**Background**

Small-batch factories still carry trays of small parts by hand between machines, benches and inspection. They want a mobile manipulator: a self-driving base that carries the bins, with a robot arm, gripper and camera to load and unload them. We are a machine builder with laser cutting, machining and bench assembly, and plan 100 machines a year. No part may need a tool dearer than €5,000, and a few fitters with hand tools do all assembly.

**Goals**

- Hold a 4 kg part, 2 to 11 mm thick at the grip, out to 600 mm from shoulder to tool axis, with the tool turned any way.
- Set the arm's mounting face anywhere from 500 to 950 mm above the floor, to work level with each station. The full travel takes at most 5 s when nobody is near.
- Carry 200 kg on a flat deck with room for a bin of 400 × 300 × 200 mm.
- Drive at 1.3 m/s, cross 10 mm door sills fully loaded, and turn round in an 1,100 mm aisle.
- Run 4 hours on a charge. The supply is 48 V, like the docking chargers on site, and gives 1,500 W.

**Constraints**

- At most 900 mm long, 650 mm wide and 1,350 mm high when travelling; at most 240 kg empty.
- People share the floor. The machine must notice a person lying ahead of it or behind it. Openings beside moving parts must keep fingers out.
- Loss of power, or of any one drive element in the height adjustment, must not let arm or load drop.
- Tools mount on an ISO 9409-1-50-4-M6 face.
- Indoor use, dry, 5 to 40 °C.
- Parts and labour under €30,000 a machine.

---

**What the loads add up to**

I expect about 210 kg empty, so 414 kg with cargo and a part in the gripper. A controlled stop at 2 m/s² from 1.5 m/s takes 1.5²/(2 × 2) = 0.56 m plus reaction time. The same rate when pulling away needs 414 × 2 = 828 N, plus about 60 N of rolling resistance. At the shoulder the part alone asks 4 × 9.81 × 0.677 = 27 N m, and the arm's own weight roughly doubles that.

**Keeping the driven wheels on the floor**

Two driven wheels with castors would need 888/2 × 0.075 = 33 N m each. On a rigid frame they also lose contact at a sill. Four 400 W gearmotors on 150 mm wheels need 16.7 N m each and give 18 rated, 54 at peak.

Each wheel shares a steel rocker with one castor. The rocker pivots 78 mm from the wheel and 107 mm from the castor, so the tyres together carry about 107/185 = 58% of the load, without springs to tune. Stopping at 2 m/s² then needs a friction of 2/(0.58 × 9.81) = 0.35. The rocker swings 3.9° each way, which lifts a castor about 12 mm.

The wheels don't steer. Turning on the spot scrubs them sideways, and at a friction of 0.6 that costs about 15 N m a wheel. It saves four steering drives.

**Raising the arm without losing the deck**

A telescopic pillar under the arm would have to fold into the 213 mm between the deck, at 287 mm, and the lowest mounting height. It would then have to grow by 450 mm, which takes at least three moving stages, and play in each shows at the gripper. A scissor table would fill the space the bin needs. I put a column at the rear end and cantilever a platform forward from it. That leaves about 545 mm of clear deck.

Two size 25 rails guide the carriage over 600 mm. Overturning comes to about 200 N m at full reach; over a block spacing of 96 mm and two rails that is about 1 kN a block, against 26.5 kN. A 20 × 10 ball screw lifts. The motor gives 1.27 × 2π × 0.86/0.01 = 686 N for roughly 36 kg, or 350 N. A belt joins motor and screw and could break, so a second brake sits on the screw itself: 1.3 N m, against 350 × 0.01/2π = 0.56 N m.

**Passing the column's face**

The platform must reach through a closed face. Bellows would need room to fold at both ends of the stroke. Instead, two blades pass through slots 8 mm wide, closed by brushes. The blades are 6 mm steel, 71 mm high at the slot. About 170 N m on two of them gives 17 MPa, so stiffness decides. Aluminium of the same thickness would bend three times as far.

**Six joints from one pattern**

A bought-in arm would probably take more than half of the cost aim, so I build the arm from bought gear sets, frameless motors and bearings. All joints share one layout: crossed roller bearing, 100:1 strain wave set, motor, brake, two encoder rings, drive board. A hollow shaft carries the cables.

| | Motor, N m | Rated, N m | Estimated need, N m |
|---|---|---|---|
| J1, J2 | 0.95 | 64 | 59 at J2; 65.5 with the tool straight out |
| J3 | 0.54 | 38 | 36 |
| J4 to J6 | 0.2 | 14 | 12.6 at most |

Rated torque is about 70% of motor torque times 100. The needs are estimates, still to be measured. Brakes act before the gear: the shoulder's 1.3 N m holds 130 N m.

**Gripping thin parts**

One 0.7 N m gearmotor turns a pinion of 4.5 mm pitch radius between two racks. That is 156 N shared by two jaws, or about 70 N on each pad after friction. At a friction of 0.6 the silicone pads hold 2 × 70 × 0.6 = 84 N, twice the part's 39 N. The pads open from 1 to 13 mm.

**Processes for a hundred a year**

- Base frame: laser-cut S235 with tabs and slots that place the plates for welding.
- Column: aluminium bar and plate on a steel foot plate, milled only where rails and other pieces seat.
- Skins: laser-cut sheet, rolled at the corners, so no press tool.
- Arm housings and elbow: A356 sand castings, bored afterwards. Die-casting tools would break the €5,000 limit. Both wrist housings come from one pattern.
- The arm's caps and covers: sintered PA12, which needs no tool.
- Joint internals: turned; 7075 for output flanges, outer clamps and front plates, 42CrMo4 for inner clamps and motor shafts.

**Power, cables and people**

The pack is 48 V, 30 Ah, behind a 50 A breaker. Two energy chains hang in the column and carry power and signals to the platform. In the arm, leads plug from board to board, so the harness parts at every joint.

Two scanners look out under the deck, 260 mm above the floor. Two more look ahead and astern at 109 mm. A switch mat covers the platform's underside, and while anyone stands in the scanners' field the lift is held to 30 mm/s.

**Building and servicing**

Frame, rockers, electrics, skins and deck come first. Then follow column, lift and its electrics, platform, arm, and last the column's hood and the platform's floor. Joints are built on the bench. A rear hatch opens on the switchgear. The side-mounted units are reached with skirts, side door and side arch off. The battery slides out forward once the front skirt and end wall are off, so a swap isn't quick; docking is the normal way to charge.

**Check against the brief**

- 4 kg at 600 mm: within the ratings by estimate with the tool pointing down, but J2's 59 of 64 N m is too tight to count as shown, and is to be tested; missed in the worst pose. With the arm and the tool both stretched straight out, J2 needs an estimated 65.5 N m against 64 rated, so that pose may only be held briefly. J2 must take the next size of both gear and motor, in a larger housing: with a larger gear alone, the motor still ends at 0.7 × 0.95 × 100 = 66.5 N m, too close for an estimate. J3's 36 N m against 38 is no safer: before release its load must be worked out from weighed parts, or its motor enlarged.
- Grip of 2 to 11 mm: met, 1 to 13 mm. Pad friction is to be tested.
- Mounting height: 446 to 1,046 mm, met with the deck clear. Missed with a bin aboard: the platform reaches 85 mm below its top, so a 200 mm bin with 8 mm free above it raises the lowest height to 287 + 200 + 8 + 85 = 580 mm. To keep the deck whole, I ask the buyer: may bins be limited to 120 mm at lower stations? Of the 500 − 287 − 85 = 128 mm there, 8 mm must stay free, or the switch mat stops the lift.
- Full travel in 5 s: met, 600/150 = 4 s plus ramps, which fit the spare second at only 0.15 m/s². With people near it takes 20 s.
- 200 kg: to be tested, on a deck that stands on six posts. The bin's footprint: met, 400 × 300 mm on about 545 × 500 mm.
- 1.3 m/s: met going forward, 1.5 m/s; in reverse only 0.5 m/s.
- 10 mm sill: the rocker allows 12 mm. Pushing the front castor pair up takes about 1,000 N with the cargo forward, a little over the 960 N rated and well under the 2,880 N peak. But at a friction of 0.6 the tyres slip at 0.6 × 0.58 × 414 × 9.81 = 1,413 N, and the push itself takes load off them; how much is to be worked out. To be tested.
- Turning: met, the corners sweep 928 mm of the aisle's 1,100.
- 4 hours: 1,440 Wh allows 360 W on average; to be tested.
- 48 V and 1,500 W: met, 31 A through a 50 A breaker.
- Size: met, 806 × 566 × 1,185 mm with the arm folded and the platform at 776 mm, against 900 × 650 × 1,350 mm.
- Mass: about 210 kg, to be weighed.
- Person lying ahead or astern: met by the 109 mm plane, as the usual test body lies 200 mm high. The flanks have no low scanner; the base only turns toward them, and a corner bumper stops it. At 0.23 m/s braking alone would take 0.23²/(2 × 2) = 13 mm, the bumper's whole depth, so the navigation computer holds turns to 0.1 m/s at the corners. Braking then takes 0.1²/(2 × 2) = 2.5 mm; whether the rest covers the reaction time is to be tested.
- Finger openings: met at the lift's slots, 8 mm with brushes: the blades' tall roots run 21 mm behind the face, where ISO 13857 asks 20 mm. At the floor the skin ends 26 mm up, and the side doors stand only 15 mm outside the wheels. Rubber lips 3 mm thick therefore hang 20 mm lower all round and leave 26 − 20 = 6 mm: each bumper has one, and one is bonded behind each side door. Whether they stop fingers, and still bend over sills without tripping the bumpers, is to be tested. The door lips' ends are the weak spot: under the side arch their last 258 − 207 = 51 mm hang unbonded, and meet a sill end-on. They need slanted ends.
- Nothing drops: met for loss of power or the lift motor, by brakes on every arm joint, the lift motor, the screw and the gripper. Missed for the belt if it breaks in motion, as no sensor then shuts the screw's brake. Missed for the ball screw and its nut: if either breaks, nothing catches the platform. The carriage needs a spring-applied rail clamp, shut by a speed sensor of its own. The blocks now run to 10 mm from the rails' ends, so its room must come out of the 600 − 450 = 150 mm of spare travel; its force, its length and the fall before it grips are to be worked out.
- Tool face: met, four M6 on a 50 mm circle, with a 31.5 mm recess and a 6 mm pin hole.
- Indoor use at 5 to 40 °C: to be tested.
- Tools under €5,000: not costed; the casting patterns and the extrusion die for the column's ribbed slats are the ones to watch.
- Cost: not costed; quotes and hours must be added up before release, the tools' too. The arm built in-house, the unsteered wheels, the shared wrist casting and one drive board for all joints serve it.
- Assembly with hand tools: not shown. Most parts are screwed, but the frame and some skins are welded, and the joints' shaft bearings and wave generators pressed on. I ask the buyer: who welds, and is there a bench press?

One more weakness remains. A locked-wheel stop from 1.5 m/s in reverse, on a floor with very good grip, could lift the front by an estimated 30 mm. Normal stops are therefore limited to 2 m/s². A power cut locks the wheels too, so the wheel drivers cap reversing at 0.5 m/s: 30 × (0.5/1.5)² = 3 mm.

The rail clamp, the larger J2 and the door lips' slanted ends aren't in the model below yet. I won't release it without them, nor before J3's load and the cost are worked out, the lips are tested and the buyer has answered on bins, welding and press.

design.py (build123d, millimetres) builds the pieces and their assembly, and ends with product, the parts list, where each made piece names the folder of its shop programs. Its other words: bodies: what moves as one, the first standing still; joins: how the copies of a body hold; joints: a tree, each at 0 in the pose drawn; stops: copies that meet at the end of a range; couples: gears, screws, belts and cables; rolls: how it runs on the floor; cables: drawn only; order: each copy with the way it comes from, and how far; show: about six seconds of the product at work; along: threaded on before the wire is fixed; carries: the load of its use; yearly: how many are made in a year; spec: the ratings, loads, sizes and flows of such a product; drives: what moves each axis; tools: tool points with their payload. Part 1 of 6:

FILE: design.py
"""AMP-300 mobile manipulator: four-wheel base, lifting platform, six-axis arm, gripper and wrist camera."""

import math
from collections import defaultdict
from functools import cache
from types import SimpleNamespace as Sizes

from build123d import *


# ---------------------------------------------------------------- screws
PITCH = {2: 0.4, 2.5: 0.45, 3: 0.5, 4: 0.7, 5: 0.8, 6: 1, 8: 1.25, 10: 1.5, 12: 1, 16: 1.5}  # M12 and M16 are the fine threads of switches and glands
CLEAR = {2: 2.4, 2.5: 2.9, 3: 3.4, 4: 4.5, 5: 5.5, 6: 6.6, 8: 9, 10: 11}
CAP_HEAD = {2: 3.8, 2.5: 4.5, 3: 5.5, 4: 7, 5: 8.5, 6: 10, 8: 13, 10: 16}
COUNTERBORE = {2: 4.5, 2.5: 5.3, 3: 6, 4: 7.5, 6: 11}  # the head has at least the room that the shank has
KEY_SIZE = {2: 1.5, 2.5: 2, 3: 2.5, 4: 3, 5: 4, 6: 5, 8: 6, 10: 8}
SUNK_HEAD = 2.24  # ISO 10642 head over the thread's diameter
SLIP = 0.04  # off a shaft that slips into its bore
SPIGOT_PLAY = 0.1  # off the arm's spigots; their countersunk radial screws take it up
TIGHT = 0.08  # on a plastic bush that is pressed in
BEARING_FIT = 0.01  # k5: on a ground journal that a ball bearing is pressed on
WAVE_FIT = 0.025  # r6: on the journal that a wave generator is pressed on
BOND = 0.02  # in a bore, for retaining compound
DOWEL = 6  # m6, in holes reamed H7
DOWEL_SLOT = 8  # length of a slot, H7 wide, that points at the other dowel of its pair and takes up their distance
EDGE_BREAK = 0.3  # on the cut edges of the skin that a hand meets
LOCK_WASHER = (8.4, 13, 1.2)  # every screw without one is set in medium thread lock
KEYS, KEY_L = {12: (4, 2.5, 1.8), 14: (5, 3, 2.3)}, 16  # DIN 6885 A by shaft: width, depth in the shaft, depth in the hub

# ---------------------------------------------------------------- base
BASE_L, BASE_W, BASE_R = 780, 540, 60
SKIRT_Z, SKIRT_TOP, SKIRT_T = 26, 234, 2
COVER_T, COVER_EDGE = 12, 10
COVER_SCREW, COVER_RECESS, COVER_HOLE = (302, 212), (30, 5), 7.5  # wide holes let the plastic grow when it is warm
SLIT_X, SLIT_Y, SLIT_W = 264, (128, 209), 8
DOOR_L, DOOR_TOP, DOOR_R, SEAM = 456, 174, 6, 1
DOOR_NOTCH = (52, 28, 10)  # half length below, half length above, height
DOOR_SCREWS = [(-218, 165), (0, 165), (218, 165), (-218, 40), (218, 40)]
SKIRT_SCREW = (251, 32)
END_SCREWS = [(y, z) for y in (-130, 130) for z in (150, 222)]
STRIP_L, STRIP_H, STRIP_T, STRIP_Z = 436, 22, 3, 218
LED_BAR = (190, 8, 2.3)  # it holds the side light clear of the skirts, which slide out behind it
LED_BAR_X = 108
LED_LEAD_X, LED_LEAD_HOLE = LED_BAR_X + LED_BAR[0] / 2 - 8, 6.5
LAMP_FLAT, LAMP_TOP, LAMP_SHOULDER, LAMP_PROUD, LAMP_BACK, LAMP_RIM = 48, 207, 178, 1, 4, 5
FRONT_LAMP = Sizes(low=128, slope=40, flat=20, bars=((143, 150), (182, 189)), gap=8, spot=(167, 9))  # a gap parts the upper bar, over a round light
REAR_LAMP = Sizes(low=141, slope=46, flat=17, bars=((160, 172), (178, 190)), gap=0, spot=None)
BUMPER_X, BUMPER_Z, BUMPER_H, BUMPER_OUT = 259, 26, 18, 13
BUMPER_LEAD = (185, BUMPER_Z + BUMPER_H / 2, 6)  # y, z and diameter of the hole for its lead
LIP_Z, LIP_T, LIP_BOND = 6, 3, 20  # rubber lips keep fingers out at the floor: lower edge, thickness, height of the bond behind a door
CHARGE_Z, CHARGE_SCREW_Y, CHARGE_HOLE = 211, 48, 14
SCAN_SLOT = (280, 16)  # in each end face, for the low scanner

# frame
MAIN_Z, MAIN_T, WALL_T, WALL_Y, LONG_WALL_T = 128, 8, 6, 142, 8
MAIN_TOP = MAIN_Z + MAIN_T
END_X, SIDE_Y = BASE_L / 2 - SKIRT_T, BASE_W / 2 - SKIRT_T
SIDE_PLATE_L, ARCH_L, ARCH_TOP = 528, 418, 156
WELL_Y = 198
END_WALL_W, WALL_SCREW_Z, ARCH_SCREW_X = 312, (160, 210), (222, 254)  # end walls and arches unscrew, to reach pack and drivers
APRON = Sizes(w=200, z=(50, 82), slot=270)  # each end wall runs down between the castors and backs the bumper: width, where it widens, the low scanner's slot
HANGER_Y, HANGER_T, HANGER_L, HANGER_FOOT = 116, 12, 46, 22
TAB, TAB_PLAY, WALL_TABS = (30, 7), 0.3, (-300, -100, 100, 300)  # walls and hangers stand in slots of the main plate
POST_D, POST_Y, POST_SPIGOT = 35, 86, (20, 12)
BRIDGE_X, BRIDGE_W, BRIDGE_T = 250, 50, 15  # it lies in notches of the long walls and carries the front posts; the pack slides out under it
REAR_POSTS, FRONT_POSTS = ([(x, side * POST_Y) for x in row for side in (-1, 1)] for row in ((-300, -200), (BRIDGE_X,)))
DECK_POSTS = REAR_POSTS + FRONT_POSTS
PILLAR_D = 16
CASTOR_X, CASTOR_Y = 315, 140
GUARD, GUARD_TOP, GUARD_SCREW_X, GUARD_TIES = (60, 40, 2, 400), 162, (-190, 0, 190), (100, 36)  # angle over the tyres that the cables are tied to: legs, thickness, length
# Two scanners look out under the deck from opposite corners. Each sweeps its end and its whole flank, and has the posts in or beside its blind quarter.
# Two more hang upside down through the main plate, and sweep the way ahead and astern 109 above the floor.
SCANNER = Sizes(side=60, body=57, head=49, top=42, high=96, plane=84, screws=[(y, z) for y in (-20, 20) for z in (10, 46)], socket=14)
SCANNER_X, SCANNER_Y, SCANNER_Z = END_X - WALL_T - SCANNER.side / 2, -90, 176  # unscrewed, it drops clear of the cover
LOW_SCANNER_Z, SCANNER_HOLE = MAIN_TOP + SCANNER.body, SCANNER.head + 3
RISER = (-232, 0, 50)  # the cables' hole through cover, deck and column foot: x, y, diameter
WALL_WINDOWS, WINDOW_Z = (-265, 315), 190  # cable ways, as wide as the riser

# wheels and rockers
WHEEL_D, WHEEL_W, WHEEL_X, WHEEL_Y, RIM_D = 150, 50, 130, 203, 125
AXLE_Z = WHEEL_D / 2
HUB_L, AXLE_D, WHEEL_KEY = 28, 20, (6, 20, 2.8)  # DIN 6885 key: width, length, depth in the hub
GEARBOX_D, GEARBOX_L, GEARBOX_PILOT, GEARBOX_PCD, WHEEL_MOTOR_L = 80, 48, 52, 68, 170
WHEEL_PLUG = (100, 8)  # the motor's socket: behind the mounting face, and proud of the motor
# At each corner a rocker carries one driven wheel and one castor. The tyres get 58% of any load, and a castor rises 12 over a sill
PIVOT_X, PIVOT_Z, ROCKER_Y, ROCKER_T, ROCKER_REACH = 208, 60, 180, 15, 150
GEARBOX_AT = (WHEEL_X - PIVOT_X, AXLE_Z - PIVOT_Z)
CARRIER_Z, CARRIER_T, CARRIER_SCREWS = 100, 10, (-20, 20, 39)
ROCKER_TOP, ROCKER_STOP, ROCKER_STOP_Y = CARRIER_Z + CARRIER_T - PIVOT_Z, (20, 8, 6), 120
ROCKER_SWING = round(math.degrees(math.asin((MAIN_Z - ROCKER_STOP[1] - PIVOT_Z) / math.hypot(ROCKER_REACH, ROCKER_TOP)) - math.atan2(ROCKER_TOP, ROCKER_REACH)), 2)
PIVOT_D, BUSH, PIVOT_HUB, PIVOT_PCD, PIVOT_FLAT = 25, (28, 16.5, 35, 1.5), (40, 68, 10), 54, (10, 1)
PIVOT_IN = HANGER_Y + HANGER_T + 0.5 + BUSH[3]
PIVOT_L = 2 * (ROCKER_Y + ROCKER_T + BUSH[3] + 0.1)
END_WASHER = (35, 4)

# units that stand on the main plate: length, width, height; x, y
BATTERY, BATTERY_SCREW_Y, BATTERY_EAR, BATTERY_HANDLE = (420, 276, 80), 55, 18, (38, 120, 10)
BATTERY_X = BRIDGE_X + BRIDGE_W / 2 - BATTERY[0] / 2  # its front lug is screwed to the bridge
BATTERY_PLUG, BATTERY_PLUG_AT, SOCKET_SCREWS = (16, 30, 18), (44, 36), [(-47, 32), (-47, 56)]  # pushed home, the pack plugs itself in
BATTERY_SPACER = (8.4, 16, 3.2)  # the pack's rear ear slides under a washer on this
BATTERY_STUD = (BATTERY_X - BATTERY[0] / 2 - BATTERY_EAR - BATTERY_SPACER[1] / 2, 0)
PACK_GUIDE, GUIDE_PLAY, GUIDE_X, GUIDE_Z = Sizes(l=80, h=24, ramp=16, screws=(-15, 15)), 0.5, (-100, 230), 156  # they leave the pack so much play a side
GUIDE_T, GUIDE_SINK = WALL_Y - BATTERY[1] / 2 - GUIDE_PLAY, 0.3
FUNNEL, PLUG_LEAD_IN = 3, 1  # round the socket's mouth, and round the plug
BUSBAR, BUSBAR_AT = (60, 24, 26), (-278, BATTERY_PLUG_AT[0])
EAR, EAR_T, SOCKET_PITCH = 12, 3, 22

# Units that hang on the long walls over the wheel guards: length, and rows of sockets
# Screws and sockets face outward, so that with skirts and arch off they are reached from the side, and the top cover stays on.
WALL_UNIT, WALL_UNIT_Z = (68, 42), 198  # height, depth
BASE_UNITS = {
    "Wheel driver": (160, (0,), [(0, -1), (0, 1)]),
    "Navigation computer": (160, (-20, 20), [(186, 1)]),
    "Converter": (110, (0,), [(-165, -1)]),
    "Safety controller": (140, (-20, 0, 20), [(176, -1)]),
}
MOTOR_WAY_X, MOTOR_WAY_Y, MOTOR_WAY = 13, 232, 20  # each wheel motor's cable has its own hole in the guard, between the tyres

# ---------------------------------------------------------------- deck and column
DECK_L, DECK_W, DECK_T, DECK_TOP = 790, 500, 12, 287
CORNER_X, CORNER_Y, CORNER_R = 55, 95, 22
COLUMN_X, COLUMN_TOP, HOOD_T, CAP_T = -165, 1120, 2, 3
HOOD_TOP = COLUMN_TOP - CAP_T
FRONT_X, FRONT_T = -169, 2  # the back of the column's front sheet
SLOT_Y, SLOT_W, SLOT_Z = 221, 8, (336, 1068)  # too narrow for a finger; a finger's room stays at both ends of the stroke
SEAL_W, SEAL_OUT = 9, 14
RIB_PITCH, RIB_H, SLAT_T, SLAT_RIBS, SLATS, SLAT_L, SLAT_Z = 21, 4.5, 2.5, 13, 3, 404, 293
SLAT_SCREWS = [(y, (k + 0.5) * RIB_PITCH) for y in (-110, 110) for k in (1, SLAT_RIBS - 2)]
FRONT_SCREW_Y = 214
STIFFENER, STIFFENER_Y = (15, 3, 790), (20, 232)  # angles behind the front sheet: leg, thickness, length
HATCH, HATCH_Z, HATCH_LAP = (220, 540), 640, 16
HATCH_SCREWS = [(y, HATCH_Z + z) for y in (-119, 119) for z in (-260, 0, 260)]
CLINCH_NUT = Sizes(shank=5.4, deep=0.9, d=7.9, high=2)  # M4
HOOD_SCREW_Y = 100
STOP_HOLE, CONTROL_X, COLUMN_STOP_Z, TOP_STOP_X = 16.2, -300, 1000, -375  # the stop button on top is in reach from both sides
CONTROLS = {"Key switch": 880, "Reset button": 840, "Brake release button": 800, "Arm release button": 760, "Service socket": 470}  # heights on the far side
CRANK_HOLE, CRANK_SOCKET = 16, (6, 8)  # under a plug in the cap, a hexagon key winds the lift against its brakes
CAP_SCREWS = [(x, y) for x in (-330, -195) for y in (-205, 205)]

# spine and lift
FOOT_T, HEAD_T, SPINE_W = 12, 8, 450
SPINE_Z = (DECK_TOP + FOOT_T, HOOD_TOP - HEAD_T)
FOOT_SCREWS = [(x, y) for x in (-372, -235) for y in (-125, 125)] + [(x, y) for x in (-315, -190) for y in (-210, 210)]
FOOT_DOWELS = [(-200, -140), (-200, 140)]
POST, SEAT = (100, 30), 3  # flat bar: depth, width; the rail's seat is milled so deep, and leaves a shoulder
POST_SCREWS, POST_DOWELS, POST_PIN, DECK_SCREW_HOLE = (41, 85), (23, 63), 12, 24  # behind the rail's seat; depth of the dowels
RAIL_X, RAIL_Y, RAIL_L, RAIL_PITCH, RAIL_SCREWS = -257, 170, 800, 60, 14  # size 25 profile rail
RAIL = Sizes(w=23, h=22, waist=16.6, sink=9, top=40, gap=5.5, block=(84, 58, 48), holes=35)
RAIL_Z = sum(SPINE_Z) / 2
LIFT_DOWN, LIFT_UP = 330, 270
LIFT_STOP, LIFT_STOP_Y = (15, 15, 4), 100
CARRIAGE_X, CARRIAGE_T, CARRIAGE_H, CARRIAGE_Z, BLOCK_PITCH = RAIL_X + RAIL.top, 20, 180, 734, 96
CARRIAGE_NOTCH = (150, 30)  # with it, both switches trip 12 before the buffers
CHAIN_Z, CHAIN_Y, CHAIN_D, CHAIN_LOW, CHAIN_HOLE = 714, (142, 64), 13, 480, 16  # the energy chains hang from the panel to the carriage
CHAIN_BRACKET = Sizes(w=24, l=40, drop=26, at=30, way=12, t=6, screws=[(-6, 16), (6, 16)])
SCREW_X, SCREW_Z, SCREW_D, LEAD, JOURNAL, SCREW_END = -250, (370, 1035), 20, 10, 15, 12
NUT = Sizes(d=36, l=51, flange=58, t=10, flat=44, pcd=47, z=719, angles=(45, 90, 135, 225, 270, 315))
NUT_HOUSING = (57, 76, 40)
NUT_SCREWS = [(y, z) for y in (-28, 28) for z in (10, 30)]
SUPPORT = Sizes(w=70, h=48, centre=28, fixed=27, floating=20, holes=54, pitch=15)  # BK15 and BF15
SHIM_W, SHIM_T = 12, 1  # chosen from 0.5 to 1.5, to bring the screw in line with its nut
CROSS_X, CROSS_T = SCREW_X - SUPPORT.centre - SHIM_T, 12
LOW_CROSS, HIGH_CROSS, CROSS_NOTCH = (312, 378), (1010, 1066), (64, 18)
BRAKE_PLATE, BRAKE_PLATE_SCREW_Y = (68, 8), 26
BRAKE_PLATE_Z = SCREW_Z[0] - SUPPORT.floating - BRAKE_PLATE[1] - 1
SWITCH_Y, SWITCH_Z = 56, (326, 1052)
BELT_SPAN, MOTOR_PLATE_T, MOTOR_PLATE_W, MOTOR_PLATE_SCREW = 80, 8, 90, 32
SERVO = Sizes(side=60, length=150, pilot=50, pcd=70, shaft=14, out=30)
PULLEY = Sizes(d=37, face=17, flange=42, t=1.5, hub=27, hub_l=8, key=10, z=HIGH_CROSS[1] + MOTOR_PLATE_T + 2)  # HTD 5M, 24 teeth

# what the hatch opens on: length, width, height; y, z, turn
PANEL_X, PANEL_T, PANEL_Z, PANEL_SCREW_Z, ROW_Z = -304, 8, (380, 900), (400, 560, 780, 880), 425
COLUMN_UNITS = {
    "Arm controller": ((170, 190, 62), [(0, 800, 0)]),
    "Lift driver": ((150, 100, 44), [(0, 635, 0)]),
    "Main breaker": ((50, 26, 72), [(-44, ROW_Z, 90)]),
    "Control breaker": ((50, 26, 72), [(-12, ROW_Z, 90)]),
    "Contactor": ((42, 42, 58), [(y, ROW_Z, 90) for y in (-84, 28, 76)]),
    "Precharge relay": ((42, 26, 36), [(124, ROW_Z, 90)]),
    "Brake chopper": ((110, 44, 36), [(-122, 545, 90)]),
    "Service fuse": ((42, 22, 30), [(126, 520, 90)]),
}
POWER_BOARD, POWER_BOARD_Z, POWER_BOARD_HOLES, BOARD_T, POWER_BOARD_LIFT = (84, 140), 520, (74, 130), 1.6, 10
INLETS, OUTLET_X, OUTLET_PITCH = {"minus": (-33, 48), "plus": (-18, 48)}, 27.5, 25  # on the power board, whose x points up
OUTLET_Y, OUTLET_POLES = {name: (k - 2) * OUTLET_PITCH for k, name in enumerate(("chopper", "right", "left", "lift", "arm"))}, 7.2

# ---------------------------------------------------------------- platform
PLATFORM_TOP, PLATFORM_H, PLATFORM_TIP, PLATFORM_X = 776, 80, 355, COLUMN_X + 2
PLATFORM_Z = PLATFORM_TOP - PLATFORM_H
LID_T, BAND_T = 3, 2
MAT, MAT_LEAD = Sizes(t=8, sunk=3), (200, -60, 6)  # the switch mat under floor and band
SPEAKER_X, SPEAKER_Z, SPEAKER_RINGS, SPEAKER_HOLE, SPEAKER_NOTCH = 44, 736, (17, 32), 6, (44, 10)
DISPLAY, DISPLAY_Z = (72, 23), 748
BEAM_T, BEAM_END, BEAM_ROOT = 6, 300, -188  # the tall root runs 21 behind the slot's face, where ISO 13857 asks 20
BEAM_WAY = (-190, -114, 10)  # the cables pass the slot inside the beam: from, to, height
BEAM_Y = SLOT_Y - BEAM_T / 2
BEAM_SCREWS = [CARRIAGE_Z + z for z in (-75, -25, 25, 75)]
BEAM_DOWELS, BEAM_PIN = [CARRIAGE_Z + z for z in (-50, 50)], 14  # depth of the dowels in carriage and arm plate
LID_SCREWS = [(x, y) for x in (-100, 80, 255) for y in (-SLOT_Y, SLOT_Y)]
ARM_PLATE_X, ARM_PLATE_T, ARM_PLATE_SCREWS, ARM_PLATE_DOWELS = (210, 346), 20, (222, 288), (240, 270)
TERMINAL, TERMINAL_AT = (40, 22, 24), (232, -95)

# ---------------------------------------------------------------- arm
ARM_X, SHOULDER_H, UPPER_ARM, FOREARM, FOREARM_DIP = 279, 81, 290, 303, 20
FOOT_D, FOOT_H, FOOT_PCD, FOOT_BORE, FOOT_VENT = 120, 12, 106, 50, (16, 5)
UPPER_TUBE, FLARE, TUBE_WALL = 74, 17, 3
TOOL_FLANGE = Sizes(d=63, l=27, pcd=50, recess=31.5, deep=6, bore=12, port_z=-17.5, way=4.5)  # ISO 9409-1-50-4-M6
ELBOW = Sizes(axis=42, top=82, branch=39, wall=5, edge=10, bore=42)
WRIST_SEAM, WRIST_SLANT = 17.5, 25  # the cap's seam: height over the branch's axis, and slope

# inside the joints, where z runs from the seam at the output toward the cap
SOCKET, RADIAL_Z, JOINT_GAP, BAND, BAND_ARC = 11, -6, 0.5, 1, 359.5
CLAMP_Z, BEARING_Z, SEAL_CORD = -1.5, 2.5, 1.5
RECESS_Z = BEARING_Z + 0.2  # the outer clamp bears on the bearing, not on the housing
HUB_SHORT = 0.02  # the hub is faced so much shorter than the ring and clamp that it gets, so that the inner clamp bites
SHAFT_FLOAT = 0.2  # behind the rear bearing; the front one is pressed in
CABLE_TUBE, CABLE_BORE, WASHER_T, PILOT_PLAY = 9.8, 8, 1.5, 0.02
MOTOR_RING_SEAT, OUTPUT_RING_SEAT, OUTPUT_RING_T, READER_GAP = 13, 9.2, 1.3, 5
SHAFT_BEARING, SHAFT_BORE, WAVE_BORE, SHAFT_STEP = (15, 24, 5), 11, 14, 17  # bearing 6802, sealed
PLATE_T, CAN_WALL = 5, SHAFT_BEARING[2] + SHAFT_FLOAT
FRICTION_T, FRICTION_BORE = 1, SHAFT_BEARING[1] - 3  # the hard plate that a brake clamps its disc against
LEAD_SLOT = (4, 9.5)  # the motor's leads leave the can by it: width, depth from the back
BRAKE_FLAT, DISC_T, DISC_GAP = 0.7, 2.4, 0.3  # the disc slides on a flat of its shaft
LARGE_BRAKE = Sizes(name="Large brake", d=56, h=10, disc=38, pcd=46, screw=16)
ARM_BRAKE = Sizes(name="Arm brake", d=40, h=10, disc=30, pcd=35, screw=16)
WRIST_BRAKE = Sizes(name="Wrist brake", d=40, h=7, disc=30, pcd=35, screw=12)
BOARD_D, BOARD_BORE, BOARD_PCD, READER_T = 52, 12, 46, 1.2
# On the drive board: the keyed sockets of the hollow shaft's leads and of the branch's, which open toward the middle, and the motor's; the brake's is underneath.
POWER_PLUGS, POWER_POLES, SIGNAL_PLUGS = [(-4, -19.5), (4, -19.5)], 3.2, [(-21, -5), (-21, 5)]
MOTOR_PLUG, BRAKE_PLUG, BUTTON_PLUG = (0, 20.2), (-19.5, 6), (-10.8, -12.5)
CAP_STANDOFF, CAP_BOSS, CAP_PLAY = 5, (8, 2), 0.4  # a wrist cap's boss: diameter, and thickness under the screw; its play on the motor can
GASKET, GASKET_GAP = (53.4, 1.5), 1  # foam in a wrist cap's seam: bore, thickness; and the width of the seam


def joint_size(**given):
    """One size of joint, with the heights at which its parts lie.
    radial: thread, count, first angle. clamp: thread, bolt circle, count. can: outside, bolt circle, screw length, depth of the heads.
    groove: width and depth of the cables' way past the can."""
    j = Sizes(**given)
    j.branch = j.barrel - 1
    j.rim = j.out + j.barrel / 2 + 1
    j.neck = j.bearing[0] + j.shoulder
    j.ring_z = BEARING_Z + j.bearing[2]
    j.hub_z = j.ring_z - j.ring_t
    j.boss_z = j.ring_z + j.ring_t
    j.spline_z = j.boss_z + j.gear.cup
    j.plate_z = j.spline_z + j.gear.w
    j.can_z = j.plate_z + PLATE_T
    j.front_z = j.plate_z + 1.5
    j.coil_z = j.can_z + 0.8
    j.stack_z = j.coil_z + (j.motor.length - j.motor.stack) / 2
    j.rear_z = j.coil_z + j.motor.length + 0.8
    j.back_z = j.rear_z + CAN_WALL
    j.brake_z = j.back_z + FRICTION_T
    j.board_z = j.brake_z + j.brake.h + READER_GAP
    j.encoder_z = j.board_z - READER_T - 0.5
    return j


LARGE = joint_size(
    name="Large", barrel=94, out=48, top=57, spigot=84, radial=(4, 8, 22.5), bearing=(40, 65, 10), shoulder=8, ring_t=3, clamp=(2.5, 73, 16), cup_room=57, groove=(14, 4.5),
    gear=Sizes(size=20, od=70, w=7.5, pcd=62, n=12, pd=50.8, boss=32, boss_t=4.3, bore=16, boss_pcd=24, boss_n=8, boss_hole=5.5, cup=21.3, thread=5, screw=20),
    motor=Sizes(od=70, stack=13, length=23, gap=51, bore=40, lead=3), can=(80, 75, 35, 0), can_screws=(15, 105, 195, 285), brake=LARGE_BRAKE, cap_pcd=85, cap_edge=5)
MEDIUM = joint_size(
    name="Medium", barrel=76, out=58, top=46, spigot=67, radial=(3, 8, 22.5), bearing=(30, 55, 10), shoulder=8, ring_t=3, clamp=(2.5, 59.5, 12), cup_room=48, groove=(14, 4.2),
    gear=Sizes(size=17, od=60, w=6.5, pcd=54, n=12, pd=43.2, boss=27.2, boss_t=3.6, bore=11, boss_pcd=19, boss_n=6, boss_hole=5.5, cup=21.4, thread=5, screw=20),
    motor=Sizes(od=50, stack=14, length=22, gap=35, bore=26, lead=3), can=(64, 57, 30, 3.2), can_screws=(15, 105, 195, 285), brake=ARM_BRAKE, cap_pcd=69, cap_edge=4)
SMALL = joint_size(
    name="Small", barrel=60, out=42, top=48, spigot=52, radial=(3, 6, 0), bearing=(25, 41, 8), shoulder=5, ring_t=2, clamp=(2, 45, 12), cup_room=38, groove=(11.4, 2.8),
    gear=Sizes(size=14, od=50, w=6, pcd=44, n=6, pd=35.6, boss=23, boss_t=3, bore=11, boss_pcd=17, boss_n=6, boss_hole=4.5, cup=18.5, thread=4, screw=16),
    motor=Sizes(od=40, stack=12, length=18, gap=25.5, bore=17, lead=2), can=(52, 45, 25, 3.8), can_screws=(30, 150, 270), brake=WRIST_BRAKE, cap_pcd=BOARD_PCD, cap_edge=4)

# the cast housings: joint size, length of the side branch, width of the band on it
BASE_HOUSING = Sizes(j=LARGE, reach=59, band=SOCKET)
SHOULDER_HOUSING = Sizes(j=LARGE, reach=74, band=17)
ELBOW_HOUSING = Sizes(j=MEDIUM, reach=62, band=16)
FOREARM_HOUSING = Sizes(j=SMALL, reach=56, band=17)
WRIST_HOUSING = Sizes(j=SMALL, reach=42, band=SOCKET)
FOOT_TOP = SHOULDER_H - LARGE.out
UPPER_TUBE_L = UPPER_ARM - SHOULDER_HOUSING.reach - ELBOW_HOUSING.reach
FOREARM_TUBE_L = FOREARM - ELBOW.branch - FOREARM_HOUSING.reach

# ---------------------------------------------------------------- gripper and camera; z runs up, with 0 at the tool flange's face
ADAPTER_D, ADAPTER_T, ADAPTER_SCREW = TOOL_FLANGE.d, 14, 20
ADAPTER_SLOT_DEPTH = 7
TOOL_PLATE = Sizes(x=(-29.5, 93.5), y=4, t=8, top=-20.5, low=-125, tab=24)
# The gripper is drawn from the face that carries its rails: width, depth, that face's place, the body above and below it, and its end walls.
GRIPPER = Sizes(w=50, d=58, x=-4.5, y=-25, z=-84, t=10, low=16.5, wall=2, screws=[(x, z) for z in (3, 47.5) for x in (-15, 15)])
GRIPPER_EDGE, GRIPPER_SCREWS, GRIPPER_STANDOFF = 1.5, (-18, 0, 18), 55
GRIP_WEB, GRIP_MOTOR, GRIP_MOTOR_PCD, GRIP_SHAFT, GRIP_FLAT = 4, (22, 57, 10), 17, 4, 0.5
JAW_RAIL = Sizes(y=17, w=9, h=6.5, l=45.8, pitch=20, gap=2, top=10, block=(39.8, 30, 20), holes=(16, 15))  # size 9 miniature rail, long block
RAIL_SHOULDER, JAW_LIP, JAW_PLAY = (30, 1.2), 1.5, 0.5  # each rail is pushed against a shoulder of the body, each jaw's lip against its block
MODULE, PINION_TEETH, BACKLASH, JAW_STROKE, JAW_T, JAW_CORNER = 0.5, 18, 0.06, 6, 6, 1.7
PINION_R, PINION_W, JAW_Z = MODULE * PINION_TEETH / 2, JAW_T - 0.5, -JAW_RAIL.top - JAW_T
LUG, LUG_X, LUG_SCREWS = (6, 2 * (PINION_R - MODULE - JAW_PLAY), 14), 12, (-20.5, -27)
FINGER_GAP, FINGER_L, FINGER_W, FINGER_TIP, FINGER_ROOT = 13, 81, 12, 3.5, 8.5
FINGER_TOP, PAD = -GRIPPER.low - 0.5, (18.8, 8.8, 1.5)  # rubber pads: length, width, thickness
PAD_POCKET, PAD_CORNER, PAD_LIP = (19, 9, 1), 1.7, 2  # each is bonded into a closed pocket, whose lip at the tip bears the load
PAD_X, PAD_Z = FINGER_GAP / 2 + PAD[2], FINGER_TOP - FINGER_L + PAD_LIP + PAD_POCKET[0] / 2
CAMERA_X, CAMERA_Y, CAMERA_Z, CAMERA_SIDE, CAMERA_L, CAMERA_PLUG = 72, -10.5, -74, 29, 42, 7
CAMERA_COVER = Sizes(x=(21, 50.5), depth=(18, 42), r=9, wall=2.5, screws=[(x, z) for x in (28.5, 44.5) for z in (-49, -97)], cable=(43, -6, 8))
CAMERA_SCREWS = [(CAMERA_X + x, CAMERA_Z + z) for x in (-10, 10) for z in (8, 34)]
GRIP_LEAD = (-3, CAMERA_Z + CAMERA_L + CAMERA_PLUG / 2, 3)  # from the camera's plug through both covers to the gripper's motor: y, z, diameter

# ---------------------------------------------------------------- catalogue units: swivel castor and emergency stop
CASTOR_D = 75  # wheel diameter
CASTOR_W = 44  # width over both treads
CASTOR_GAP = 8  # between the twin wheels
CASTOR_H = CARRIER_Z  # total height, floor to plate top
CASTOR_PL = 100  # plate length
CASTOR_PW = 85  # plate width
CASTOR_PT = 3  # plate thickness
CASTOR_HX = 80  # bolt holes apart, along the plate's length
CASTOR_HY = 60  # bolt holes apart, along its width
CASTOR_HOLE = 9  # bolt hole
CASTOR_OFF = 27  # axle behind the swivel axis
CASTOR_HUB = 46  # hub length, between the fork's legs
CASTOR_AXLE = 8  # axle bolt
CASTOR_T = 2.5  # fork sheet thickness
CASTOR_RACE = 64  # diameter of the swivel bearing
CASTOR_RH = 10  # height of the swivel bearing
STOP_D = 16  # threaded body in the hole
STOP_COLLAR = 20  # collar diameter
STOP_COLLAR_H = 5  # collar height
STOP_HEAD = 30  # mushroom head diameter
STOP_HEAD_H = 14  # head height
STOP_RISE = 27  # head's top above the panel
STOP_TRAVEL = 4  # travel to the latch
STOP_PANEL = 2  # panel thickness that it is drawn for
STOP_MAX_PANEL = 3.5  # thickest panel
STOP_NUT = 20  # fixing ring diameter
STOP_NUT_H = 4  # fixing ring height
STOP_DEEP = 28  # depth behind the panel's front, without the tabs
STOP_BLOCK_W = 8.8  # width of one contact block
STOP_BLOCK_L = 17.8  # length of the contact blocks
STOP_BLOCKS = 2  # contact blocks side by side
STOP_TAB = (2.8, 0.5, 6)  # push-on tab: width, thickness, length


# ================================================================ features
ON_FLOOR = (Align.CENTER, Align.CENTER, Align.MIN)
HANGING = (Align.CENTER, Align.CENTER, Align.MAX)
DIAGONALS = (45, 135, 225, 315)


def outline(points, plane=Plane.XY):
    """A face through corners (u, v). A third number breaks the corner: a chamfer, or a radius if it is negative."""
    with BuildSketch() as sketch:
        with BuildLine():
            Polyline(*[p[:2] for p in points], close=True)
        make_face()
        for u, v, size in [p for p in points if len(p) == 3]:
            corner = sketch.vertices().sort_by_distance((u, v, 0))[0]
            chamfer(corner, size) if size > 0 else fillet(corner, -size)
    face = sketch.face()
    return plane * (face if face.normal_at().Z > 0 else -face)


def half_section(points):
    """The half section of a turned shape about Z, through corners (diameter, z)."""
    return outline([(p[0] / 2, *p[1:]) for p in points], Plane.XZ)


def mirrored(points):
    """Corners on one side of the u axis, followed by their mirror images."""
    return points + [(p[0], -p[1], *p[2:]) for p in reversed(points) if p[1]]


def both_ends(points):
    """Corners on one side of the v axis, followed by their mirror images."""
    return points + [(-p[0], *p[1:]) for p in reversed(points) if p[0]]


def polar(pcd, angles):
    return [(pcd / 2 * math.cos(math.radians(a)), pcd / 2 * math.sin(math.radians(a))) for a in angles]


def spaced(count, first=0):
    return [first + k * 360 / count for k in range(count)]


def grid(u, v):
    return [(a * u / 2, b * v / 2) for a in (-1, 1) for b in (-1, 1)]


def facing(at, way, x=None):
    """A place whose z axis points along way."""
    return Plane(at, x_dir=x, z_dir=way).location


def at_height(z, spots, down=False):
    return [facing((*spot, z), (0, 0, -1 if down else 1)) for spot in spots]


def radial(d, z, angles):
    """Places on a cylinder about Z, looking outward."""
    return [Rot(0, 0, a) * Pos(d / 2, 0, z) * Rot(0, 90, 0) for a in angles]


class Cutter(BasePartObject):
    """Takes a turned shape out of the piece at each of the current locations."""

    def __init__(self, points):
        face = Face(Wire.make_polygon([(d / 2, 0, z) for d, z in points]))
        super().__init__(Solid.revolve(face, 360, Axis.Z), mode=Mode.SUBTRACT)


class Drilled(Cutter):
    """A plain hole; a blind one ends in the drill's point."""

    def __init__(self, d, depth, blind=False):
        super().__init__([(0, 0.3), (d, 0.3), (d, -depth), (0, -depth - 0.3 * d * blind)])


class Tapped(Cutter):
    """A thread, plain at its major diameter; a blind one is drilled three pitches deeper."""

    def __init__(self, m, depth, blind=True):
        core, end = m - PITCH[m], depth + 3 * PITCH[m]
        super().__init__([(0, 0.3), (m, 0.3), (m, -depth), *([(core, -depth), (core, -end), (0, -end - 0.3 * core)] if blind else [(0, -depth)])])


class Counterbored(Cutter):
    def __init__(self, m, depth, sink):
        bore = COUNTERBORE[m]
        super().__init__([(0, 0.3), (bore, 0.3), (bore, -sink), (CLEAR[m], -sink), (CLEAR[m], -depth), (0, -depth)])


class Countersunk(Cutter):
    def __init__(self, m, depth, below=0):
        mouth = SUNK_HEAD * m + 2 * below
        super().__init__([(0, 1.2), (mouth + 2.4, 1.2), (CLEAR[m], (CLEAR[m] - mouth) / 2), (CLEAR[m], -depth), (0, -depth)])


def dowel_slot(first, second):
    """The first dowel of a pair locates in a round hole. The second only clocks, in this slot."""
    with BuildSketch() as slot:
        with Locations(second):
            SlotOverall(DOWEL_SLOT, DOWEL, rotation=math.degrees(math.atan2(second[1] - first[1], second[0] - first[0])))
    return slot.face()


def bent_wall(corners, radius, t):
    """The section of a sheet whose outside runs anticlockwise through the corners, with that outside radius."""
    points = [Vector(p) for p in corners]
    inward = [Vector(0, 0, 1).cross(b - a).normalized() for a, b in zip(points, points[1:])]
    inner = [p + (a + b) * (t / (1 + a.dot(b))) for p, a, b in zip(points, inward[:1] + inward, inward + inward[-1:])]
    bends = range(1, len(points) - 1)
    return outline([(p.X, p.Y, -radius) if k in bends else (p.X, p.Y) for k, p in enumerate(points)]
                   + [(p.X, p.Y, t - radius) if k in bends else (p.X, p.Y) for k, p in enumerate(inner)][::-1])


def open_edges(*faces):
    """The outlines of a plate's faces and of its vents; round holes lie under screws, plugs and fittings."""
    return [edge for face in faces for edge in face.edges() if not edge.is_closed]


def wall_edges(wall, radius, t, weld_z=math.inf):
    """The cut edges on both sides of an upright rolled wall and of its windows, but for the rim that is welded at weld_z."""
    bends = [face for face in wall.faces().filter_by(GeomType.CYLINDER) if round(face.radius, 3) in (radius, radius - t)]
    tangents = [edge for face in bends for edge in face.edges().filter_by(Axis.Z)]
    sides = [face for face in wall.faces() if any(edge in tangents for edge in face.edges())]
    return [edge for edge in open_edges(*sides) if edge not in tangents and not math.isclose(edge.center().Z, weld_z)]


def cut_end(x, way, inset=0):
    """The four corners of the deck's, column's or platform's end at x, anticlockwise; way is 1 at the front."""
    slope = math.atan2(CORNER_Y, CORNER_X)
    side = (x - way * (CORNER_X + inset * math.tan(slope / 2)), -way * (DECK_W / 2 - inset))
    end = (x - way * inset, -way * (DECK_W / 2 - CORNER_Y - inset * math.tan(math.pi / 4 - slope / 2)))
    return mirrored([side, end])


def rounded(corners, radius):
    return [(*p, -radius) for p in corners]


def side_plane(y):
    """Sketch in x and z at y; extrudes toward -y."""
    return Plane.XZ.offset(-y)


# ================================================================ standard parts
@cache
def make_cap_screw(m, length):
    """ISO 4762."""
    with BuildPart() as screw:
        revolve(half_section([(0, -length), (m, -length), (m, 0), (CAP_HEAD[m], 0), (CAP_HEAD[m], m, m / 12), (0, m)]), Axis.Z)
        with BuildSketch(Plane.XY.offset(m)):
            RegularPolygon(KEY_SIZE[m] / 2, 6, major_radius=False)
        extrude(amount=-0.55 * m, mode=Mode.SUBTRACT)
    return screw.part


@cache
def make_countersunk_screw(m, length):
    """ISO 10642."""
    with BuildPart() as screw:
        revolve(half_section([(0, -length), (m, -length), (m, (1 - SUNK_HEAD) * m / 2), (SUNK_HEAD * m, 0), (0, 0)]), Axis.Z)
        with BuildSketch():
            RegularPolygon(0.31 * m, 6, major_radius=False)
        extrude(amount=-0.44 * m, mode=Mode.SUBTRACT)
    return screw.part


@cache
def make_button_screw(m, length):
    """ISO 7380."""
    head, high = (1.75 if m > 5 else 1.9) * m, 0.55 * m
    with BuildPart() as screw:
        revolve(half_section([(0, -length), (m, -length), (m, 0), (head, 0), (head, 0.2 * high), (0.8 * head, 0.66 * high), (0.46 * head, high), (0, high)]), Axis.Z)
        with BuildSketch(Plane.XY.offset(high)):
            RegularPolygon(0.31 * m, 6, major_radius=False)
        extrude(amount=-0.6 * high, mode=Mode.SUBTRACT)
    return screw.part


@cache
def make_set_screw(m, length):
    """ISO 4026."""
    with BuildPart() as screw:
        revolve(half_section([(0, -length), (m, -length, m / 6), (m, 0), (0, 0)]), Axis.Z)
        with BuildSketch():
            RegularPolygon(m / 4, 6, major_radius=False)
        extrude(amount=-m / 2, mode=Mode.SUBTRACT)
    return screw.part


@cache
def make_dowel(length):
    """ISO 2338."""
    with BuildPart() as pin:
        revolve(half_section([(0, 0), (DOWEL, 0, 0.6), (DOWEL, length, 0.6), (0, length)]), Axis.Z)
    return pin.part


@cache
def make_ring(bore, outside, width):
    """A bearing's ring, a washer or a magnet ring, standing on z = 0."""
    with BuildPart() as ring:
        Cylinder(outside / 2, width, align=ON_FLOOR)
        Hole(bore / 2)
    return ring.part


@cache
def make_key(shaft):
    """DIN 6885 A, as it lies in a shaft of that diameter along z."""
    wide, deep, _ = KEYS[shaft]
    with BuildPart() as key:
        with BuildSketch(Plane.YZ.offset(shaft / 2 - deep)):
            SlotOverall(KEY_L, wide, rotation=90)
        extrude(amount=wide)
    return key.part


@cache
def make_thin_nut():
    """ISO 4035, M12 x 1."""
    with BuildPart() as nut:
        with BuildSketch():
            RegularPolygon(9, 6, major_radius=False)
            Circle(6, mode=Mode.SUBTRACT)
        extrude(amount=6)
    return nut.part


@cache
def make_clinch_nut():
    n = CLINCH_NUT
    with BuildPart() as nut:
        revolve(half_section([(4, -n.deep), (n.shank, -n.deep), (n.shank, 0), (n.d, 0), (n.d, n.high), (4, n.high)]), Axis.Z)
    return nut.part


@cache
def make_control(keyed):
    """A 16 mm button, key switch or socket, with the panel's face on z = 0."""
    with BuildPart() as control:
        revolve(half_section([(0, -30), (15, -30), (15, -12), (STOP_D, -12), (STOP_D, 0), (19, 0), (19, 2, 0.5), (13, 2), (13, 1.5), (0, 1.5)]), Axis.Z)
        if keyed:
            Box(8, 2, 20, mode=Mode.SUBTRACT)
    return control.part


@cache
def make_hole_plug():
    with BuildPart() as plug:
        revolve(half_section([(0, -CAP_T), (1.03 * CRANK_HOLE, -CAP_T), (1.03 * CRANK_HOLE, 0), (CRANK_HOLE + 3, 0), (CRANK_HOLE + 3, 1, -0.7), (0, 1)]), Axis.Z)
    return plug.part


@cache
def make_standoff(m, length):
    """Hexagon standoff with a stud below and a thread above."""
    with BuildPart() as post:
        with BuildSketch():
            RegularPolygon(0.9 * m, 6, major_radius=False)
        extrude(amount=length)
        Cylinder(m / 2, 2 * m, align=HANGING)
        with Locations((0, 0, length)):
            Drilled(m, min(7, length - 1))
    return post.part


@cache
def make_buffer(d, high, m):
    """Rubber buffer with one stud."""
    with BuildPart() as buffer:
        revolve(half_section([(0, -7), (m, -7), (m, 0), (d, 0), (d, high, 0.5), (0, high)]), Axis.Z)
    return buffer.part


@cache
def make_unit(length, width, high, rows=(0,)):
    """A cased electrical unit with two ears, cooling grooves and rows of keyed sockets on its front."""
    with BuildPart() as unit:
        Box(length, width, high - 8, align=ON_FLOOR)
        fillet(unit.edges().filter_by(Axis.Z), 3)
        Box(length + 2 * EAR, width - 8, EAR_T, align=ON_FLOOR)
        with Locations(*[(x, y, high - 8) for x in socket_row(length) for y in rows]):
            Box(17, 12, 8, align=ON_FLOOR)
        for z in range(14, high - 16, 12):
            with Locations((0, -width / 2, z), (0, width / 2, z)):
                Box(length - 14, 3, 4, mode=Mode.SUBTRACT)
        with Locations(*at_height(EAR_T, ear_holes(length))):
            Drilled(CLEAR[4], EAR_T)
    return unit.part


def make_wall_unit(name):
    length, rows, _ = BASE_UNITS[name]
    return make_unit(length, *WALL_UNIT, rows)


def socket_row(length):
    count = max(length // 26, 1)
    return [(k - (count - 1) / 2) * SOCKET_PITCH for k in range(count)]


def make_grommet(hole, bore, t):
    """A rubber liner for a hole in a wall t thick, with its lip on z = 0."""
    with BuildPart() as grommet:
        revolve(half_section([(bore, -t), (1.03 * hole, -t), (1.03 * hole, 0), (hole + 4, 0), (hole + 4, 1.5, -0.7), (bore, 1.5)]), Axis.Z)
    return grommet.part


def ear_holes(length):
    return [(side * (length + EAR) / 2, 0) for side in (-1, 1)]


def make_stop_body():
    with BuildPart() as body:
        Cylinder(STOP_COLLAR / 2, STOP_COLLAR_H, align=(Align.CENTER, Align.CENTER, Align.MIN))
        fillet(body.edges().group_by(Axis.Z)[-1], 1.2)
        Cylinder(STOP_D / 2, STOP_MAX_PANEL + STOP_NUT_H + 2, rotation=(180, 0, 0), align=(Align.CENTER, Align.CENTER, Align.MIN))
        with Locations((0, 0, STOP_COLLAR_H)):
            Cylinder(0.41 * STOP_D + 0.15, 2 * STOP_TRAVEL + 2, mode=Mode.SUBTRACT)  # the head's stem slides here
    return body.part


def make_stop_head():
    with BuildPart() as head:
        with Locations((0, 0, STOP_RISE - STOP_HEAD_H / 2)):
            Cylinder(STOP_HEAD / 2, STOP_HEAD_H)
        fillet(head.edges().group_by(Axis.Z)[-1], 0.5 * STOP_HEAD_H)
        fillet(head.edges().group_by(Axis.Z)[0], 1.5)
        with Locations((0, 0, STOP_COLLAR_H - 0.8)):
            Cylinder(0.41 * STOP_D, STOP_RISE - STOP_COLLAR_H - 2, align=(Align.CENTER, Align.CENTER, Align.MIN))
        with BuildSketch(Plane.XY.offset(STOP_RISE)):  # arrows that show the way to turn
            for a in (0, 120, 240):
                SlotArc(CenterArc((0, 0), 0.19 * STOP_HEAD, a, 60), 0.035 * STOP_HEAD)
                with Locations(Location((0.19 * STOP_HEAD * math.cos(math.radians(a)), 0.19 * STOP_HEAD * math.sin(math.radians(a)), 0), (0, 0, a + 30))):
                    RegularPolygon(0.07 * STOP_HEAD, 3)
        extrude(amount=-0.7, mode=Mode.SUBTRACT)
    return head.part


def make_stop_nut():
    with BuildPart() as nut:
        with Locations((0, 0, -STOP_PANEL - STOP_NUT_H / 2)):
            Cylinder(STOP_NUT / 2, STOP_NUT_H)
            with PolarLocations(STOP_NUT / 2, 12):
                Cylinder(0.05 * STOP_NUT, STOP_NUT_H, mode=Mode.SUBTRACT)
            Cylinder(STOP_D / 2, STOP_NUT_H, mode=Mode.SUBTRACT)
    return nut.part


def make_stop_contacts():
    top = -STOP_MAX_PANEL - STOP_NUT_H - 2
    with BuildPart() as contacts:
        with Locations((0, 0, top - 3)):
            Box(STOP_COLLAR, STOP_COLLAR, 6)  # coupling on the body's end
        fillet(contacts.edges().filter_by(Axis.Z), 2)
        with Locations((0, 0, (top - 6 - STOP_DEEP) / 2)):
            with GridLocations(STOP_BLOCK_W, 0, STOP_BLOCKS, 1):
                Box(STOP_BLOCK_W - 0.3, STOP_BLOCK_L, STOP_DEEP + top - 6)
        with Locations((0, 0, -STOP_DEEP)):
            with GridLocations(STOP_BLOCK_W, STOP_BLOCK_L - 1.6 * STOP_TAB[0], STOP_BLOCKS, 2):
                Box(*STOP_TAB, align=HANGING)
    return contacts.part


def make_castor_plate():
    with BuildPart() as plate:
        with Locations((0, 0, -CASTOR_PT / 2)):
            Box(CASTOR_PL, CASTOR_PW, CASTOR_PT)
        fillet(plate.edges().filter_by(Axis.Z), 2.5 * CASTOR_PT)
        with GridLocations(CASTOR_HX, CASTOR_HY, 2, 2):
            Hole(CASTOR_HOLE / 2)
        with Locations((0, 0, -CASTOR_PT)):  # upper ball race
            Cone(0.36 * CASTOR_RACE, 0.46 * CASTOR_RACE, 0.45 * CASTOR_RH, rotation=(180, 0, 0), align=(Align.CENTER, Align.CENTER, Align.MIN))
        floor = CASTOR_PT + CASTOR_RH + CASTOR_T
        with Locations((0, 0, -floor / 2 - 0.2)):  # king pin, riveted under the fork
            Cylinder(CASTOR_AXLE / 2 + 1, floor + 0.4 - CASTOR_PT)
        with Locations((0, 0, -floor - 0.2)):
            Cone(0.8 * CASTOR_AXLE + 1, 0.6 * CASTOR_AXLE, 0.3 * CASTOR_AXLE, rotation=(180, 0, 0), align=(Align.CENTER, Align.CENTER, Align.MIN))
        Cylinder(0.8 * CASTOR_AXLE, CASTOR_PT, mode=Mode.SUBTRACT)  # the pin's head lies sunk in the plate
    return plate.part


def make_castor_fork():
    top, axle = -CASTOR_PT - CASTOR_RH, CASTOR_D / 2 - CASTOR_H
    with BuildPart() as fork:
        with BuildSketch(Plane.YZ):  # bent sheet: a crown and two legs
            with Locations((0, top - CASTOR_H)):
                RectangleRounded(CASTOR_HUB + 2 * CASTOR_T, 2 * CASTOR_H, 2.5 * CASTOR_T)
                RectangleRounded(CASTOR_HUB, 2 * CASTOR_H - 2 * CASTOR_T, 1.5 * CASTOR_T, mode=Mode.SUBTRACT)
        extrude(amount=2 * CASTOR_D, both=True)
        with BuildSketch(Plane.XZ):  # outline from the side
            with Locations((-CASTOR_OFF, axle)):
                Circle(1.3 * CASTOR_AXLE)
            with Locations((0, top - CASTOR_RH / 2)):
                Rectangle(CASTOR_RACE, CASTOR_RH)
            make_hull()
        extrude(amount=CASTOR_D, both=True, mode=Mode.INTERSECT)
        with Locations((0, 0, top)):  # lower ball race
            Cone(CASTOR_RACE / 2, 0.46 * CASTOR_RACE, 0.5 * CASTOR_RH, align=(Align.CENTER, Align.CENTER, Align.MIN))
        with Locations((0, 0, top)):
            Cylinder(CASTOR_AXLE / 2 + 1.1, 3 * CASTOR_RH, mode=Mode.SUBTRACT)
        with Locations(Location((-CASTOR_OFF, 0, axle), (90, 0, 0))):
            Cylinder(CASTOR_AXLE / 2, CASTOR_HUB + 2 * CASTOR_T + 1.6 * CASTOR_AXLE)
        for side in (-1, 1):  # bolt head and nut
            with BuildSketch(Plane((-CASTOR_OFF, side * (CASTOR_HUB / 2 + CASTOR_T), axle), (1, 0, 0), (0, side, 0))):
                RegularPolygon(0.8 * CASTOR_AXLE, 6, major_radius=False)
            extrude(amount=0.65 * CASTOR_AXLE)
    return fork.part

def make_castor_wheel():
    """The twin wheels, drawn on one hub"""
    axle, tread = Location((-CASTOR_OFF, 0, CASTOR_D / 2 - CASTOR_H), (90, 0, 0)), (CASTOR_W - CASTOR_GAP) / 2
    with BuildPart() as wheel:
        with Locations(*[axle * Pos(0, 0, side * (CASTOR_GAP + tread) / 2) for side in (-1, 1)]):
            Cylinder(CASTOR_D / 2, tread)
        fillet(wheel.edges().filter_by(GeomType.CIRCLE), 0.2 * tread)
        with Locations(*[axle * Pos(0, 0, side * CASTOR_W / 2) for side in (-1, 1)]):
            Cylinder(0.36 * CASTOR_D, 0.6 * tread, mode=Mode.SUBTRACT)  # the rim lies in from the tread
        with Locations(axle):
            Cylinder(0.9 * CASTOR_AXLE + 2, CASTOR_HUB - 0.4)
            Cylinder(CASTOR_AXLE / 2 + 0.1, 2 * CASTOR_HUB, mode=Mode.SUBTRACT)
    return wheel.part


# ================================================================ base: frame
def unit_screws(sides=(-1, 1)):
    """In x and z, on the long walls of those sides."""
    return sorted({(x + u, WALL_UNIT_Z) for length, _, spots in BASE_UNITS.values() for x, side in spots if side in sides for u, _ in ear_holes(length)})


def busbar_screws():
    return [(BUSBAR_AT[0] + x, BUSBAR_AT[1]) for x, _ in ear_holes(BUSBAR[0])]


def scanner_screws():
    """In y and z: the upper scanner's, and the lower one's."""
    return [(SCANNER_Y + y, SCANNER_Z + z) for y, z in SCANNER.screws], [(y, LOW_SCANNER_Z - z) for y, z in SCANNER.screws]


def motor_ways():
    return grid(2 * MOTOR_WAY_X, 2 * MOTOR_WAY_Y)


def battery_screws(out=0):
    return [facing((BRIDGE_X + BRIDGE_W / 2 + out, side * BATTERY_SCREW_Y, SKIRT_TOP - BRIDGE_T / 2), (1, 0, 0)) for side in (-1, 1)]


def socket_screws():
    return [(BATTERY_X - BATTERY[0] / 2 + x, y) for x, y in SOCKET_SCREWS]


def guard_screws(z, out=0):
    return [facing((x, side * (WELL_Y + out), z), (0, side, 0)) for side in (-1, 1) for x in GUARD_SCREW_X]


def wall_screws():
    """In y and z."""
    return [(side * (WALL_Y + LONG_WALL_T / 2), z) for side in (-1, 1) for z in WALL_SCREW_Z]


def arch_screws():
    """In x and z."""
    return both_ends([(x, MAIN_Z + MAIN_T / 2) for x in ARCH_SCREW_X])


def rocker_stops():
    """Over the rockers' tails, then over the castors."""
    reach = ROCKER_REACH - ROCKER_STOP[0] / 2
    return grid(2 * (PIVOT_X - reach), 2 * ROCKER_Y + ROCKER_T) + grid(2 * (PIVOT_X + reach), 2 * ROCKER_STOP_Y)


def cover_screws():
    return grid(2 * COVER_SCREW[0], 2 * COVER_SCREW[1])


@cache
def make_main_plate():
    ear, well, wall = SIDE_Y - WALL_T, ARCH_L / 2 + 3, WALL_Y + LONG_WALL_T
    quarter = [(well, WELL_Y, -10), (well, ear), (SIDE_PLATE_L / 2, ear), (SIDE_PLATE_L / 2, ear - 12, -5), (322, ear - 12), (END_X - 16, 204), (END_X - 16, wall + 2, -5), (END_X - WALL_T, wall + 2)]
    half = mirrored(quarter)
    with BuildPart() as plate:
        extrude(outline(half + [(-p[0], -p[1], *p[2:]) for p in half]), MAIN_T)
        with BuildSketch():
            with Locations((-END_X, 0), (END_X, 0)):  # open to the ends, so that the low scanners come off with the end walls
                SlotCenterToCenter(2 * (END_X - SCANNER_X), SCANNER_HOLE)
            with Locations(*[(x, side * (WALL_Y + LONG_WALL_T / 2)) for x in WALL_TABS for side in (-1, 1)]):
                Rectangle(TAB[0] + TAB_PLAY, LONG_WALL_T + TAB_PLAY)
            with GridLocations(2 * PIVOT_X, 2 * HANGER_Y + HANGER_T, 2, 2):
                Rectangle(TAB[0] + TAB_PLAY, HANGER_T + TAB_PLAY)
            with Locations(*REAR_POSTS):
                Circle(POST_SPIGOT[0] / 2)
        extrude(amount=MAIN_T, mode=Mode.SUBTRACT)
        with Locations(*at_height(MAIN_T, [BATTERY_STUD])):
            Tapped(8, MAIN_T, blind=False)
        with Locations(*at_height(MAIN_T, rocker_stops())):
            Tapped(6, MAIN_T, blind=False)
        with Locations(*at_height(MAIN_T, cover_screws())):
            Drilled(CLEAR[6], MAIN_T)
        with Locations(*at_height(MAIN_T, busbar_screws() + socket_screws())):
            Tapped(4, MAIN_T, blind=False)
        with Locations(*[facing((x, side * ear, MAIN_T / 2), (0, side, 0)) for x, _ in arch_screws() for side in (-1, 1)], *guard_screws(MAIN_T / 2)):
            Tapped(4, 7.5)
    return plate.part


@cache
def make_long_wall():
    with BuildPart() as wall:
        with BuildSketch():
            with Locations((0, (MAIN_TOP + SKIRT_TOP) / 2)):
                Rectangle(2 * (END_X - WALL_T), SKIRT_TOP - MAIN_TOP)
            with Locations(*[(x, WINDOW_Z) for x in WALL_WINDOWS]):
                Circle(RISER[2] / 2, mode=Mode.SUBTRACT)
            with Locations(*[(x, MAIN_TOP) for x in WALL_TABS]):
                Rectangle(TAB[0], 2 * TAB[1])
            with Locations((BRIDGE_X, SKIRT_TOP)):
                Rectangle(BRIDGE_W + TAB_PLAY, 2 * BRIDGE_T, mode=Mode.SUBTRACT)
        extrude(amount=LONG_WALL_T)
        with Locations(*[facing((end * (END_X - WALL_T), z, LONG_WALL_T / 2), (end, 0, 0)) for end in (-1, 1) for z in WALL_SCREW_Z]):
            Tapped(4, 7.5)
        with Locations(*at_height(LONG_WALL_T, unit_screws() + [(x + u, GUIDE_Z) for x in GUIDE_X for u in PACK_GUIDE.screws])):
            Tapped(4, LONG_WALL_T, blind=False)
    return wall.part


@cache
def make_bridge():
    with BuildPart() as bridge:
        with Locations((BRIDGE_X, 0)):
            Box(BRIDGE_W, 2 * (WALL_Y + LONG_WALL_T), BRIDGE_T, align=ON_FLOOR)
        with Locations(*FRONT_POSTS):
            Hole(POST_SPIGOT[0] / 2)
        with Locations(*[Pos(0, 0, BRIDGE_T - SKIRT_TOP) * place for place in battery_screws()]):
            Tapped(6, 15)
    return bridge.part


@cache
def make_end_wall():
    """Drawn in y and z, with its outer face on top."""
    with BuildPart() as wall:
        extrude(outline(both_ends([(APRON.w / 2, SKIRT_Z, -6), (APRON.w / 2, APRON.z[0], -6), (END_WALL_W / 2, APRON.z[1], -6), (END_WALL_W / 2, SKIRT_TOP)])), WALL_T)
        with BuildSketch():
            with Locations((0, LOW_SCANNER_Z - SCANNER.plane)):
                SlotOverall(APRON.slot, SCAN_SLOT[1])
            with Locations((0, CHARGE_Z)):
                Circle(CHARGE_HOLE / 2)
        extrude(amount=WALL_T, mode=Mode.SUBTRACT)
        with Locations(*at_height(WALL_T, END_SCREWS + [(side * CHARGE_SCREW_Y, CHARGE_Z) for side in (-1, 1)])):
            Tapped(4, WALL_T, blind=False)
        with Locations(*at_height(WALL_T, sum(scanner_screws(), wall_screws()))):
            Countersunk(4, WALL_T)
        chamfer(open_edges(*wall.faces().filter_by(Plane.XY)), EDGE_BREAK)
    return wall.part


@cache
def make_side_arch():
    with BuildPart() as arch:
        extrude(outline(both_ends([(ARCH_L / 2, ARCH_TOP, -20), (ARCH_L / 2, SKIRT_Z), (SIDE_PLATE_L / 2, SKIRT_Z), (SIDE_PLATE_L / 2, SKIRT_TOP)])), WALL_T)
        with Locations(*at_height(WALL_T, DOOR_SCREWS + both_ends([SKIRT_SCREW]))):
            Tapped(4, WALL_T, blind=False)
        with Locations(*at_height(WALL_T, both_ends([(LED_LEAD_X, STRIP_Z)]))):
            Drilled(LED_LEAD_HOLE, WALL_T)  # the light bars' leads
        with Locations(*at_height(WALL_T, arch_screws())):
            Countersunk(4, WALL_T)
        chamfer(open_edges(*arch.faces().filter_by(Plane.XY)), EDGE_BREAK)
    return arch.part


@cache
def make_hanger():
    """Drawn about the pivot shaft. The two bores of a shaft are reamed in line after welding."""
    top = MAIN_Z - PIVOT_Z
    with BuildPart() as hanger:
        extrude(outline(both_ends([(HANGER_L / 2, -HANGER_FOOT, -12), (HANGER_L / 2, top), (TAB[0] / 2, top), (TAB[0] / 2, top + TAB[1])])), HANGER_T)
        Hole(PIVOT_D / 2)
        with Locations(facing((0, -HANGER_FOOT, HANGER_T / 2), (0, -1, 0))):
            Tapped(6, HANGER_FOOT - PIVOT_D / 2 + 1, blind=False)
    return hanger.part


@cache
def make_wheel_guard():
    """An angle along x, with its corner on the axis."""
    wide, high, t, length = GUARD
    with BuildPart() as guard:
        extrude(outline([(0, 0), (wide, 0), (wide, t), (t, t), (t, high), (0, high)], Plane.YZ), length / 2, both=True)
        with Locations(*[facing((x, 0, GUARD_TOP - MAIN_Z - MAIN_T / 2), (0, -1, 0)) for x in GUARD_SCREW_X]):
            Drilled(CLEAR[4], t)
        with Locations((0, wide / 2)):
            with GridLocations(*GUARD_TIES, 4, 2):
                Hole(2.5)
        with Locations(*[(x, y - WELL_Y) for x, y in motor_ways() if y > 0]):
            Hole(MOTOR_WAY / 2)
    return guard.part
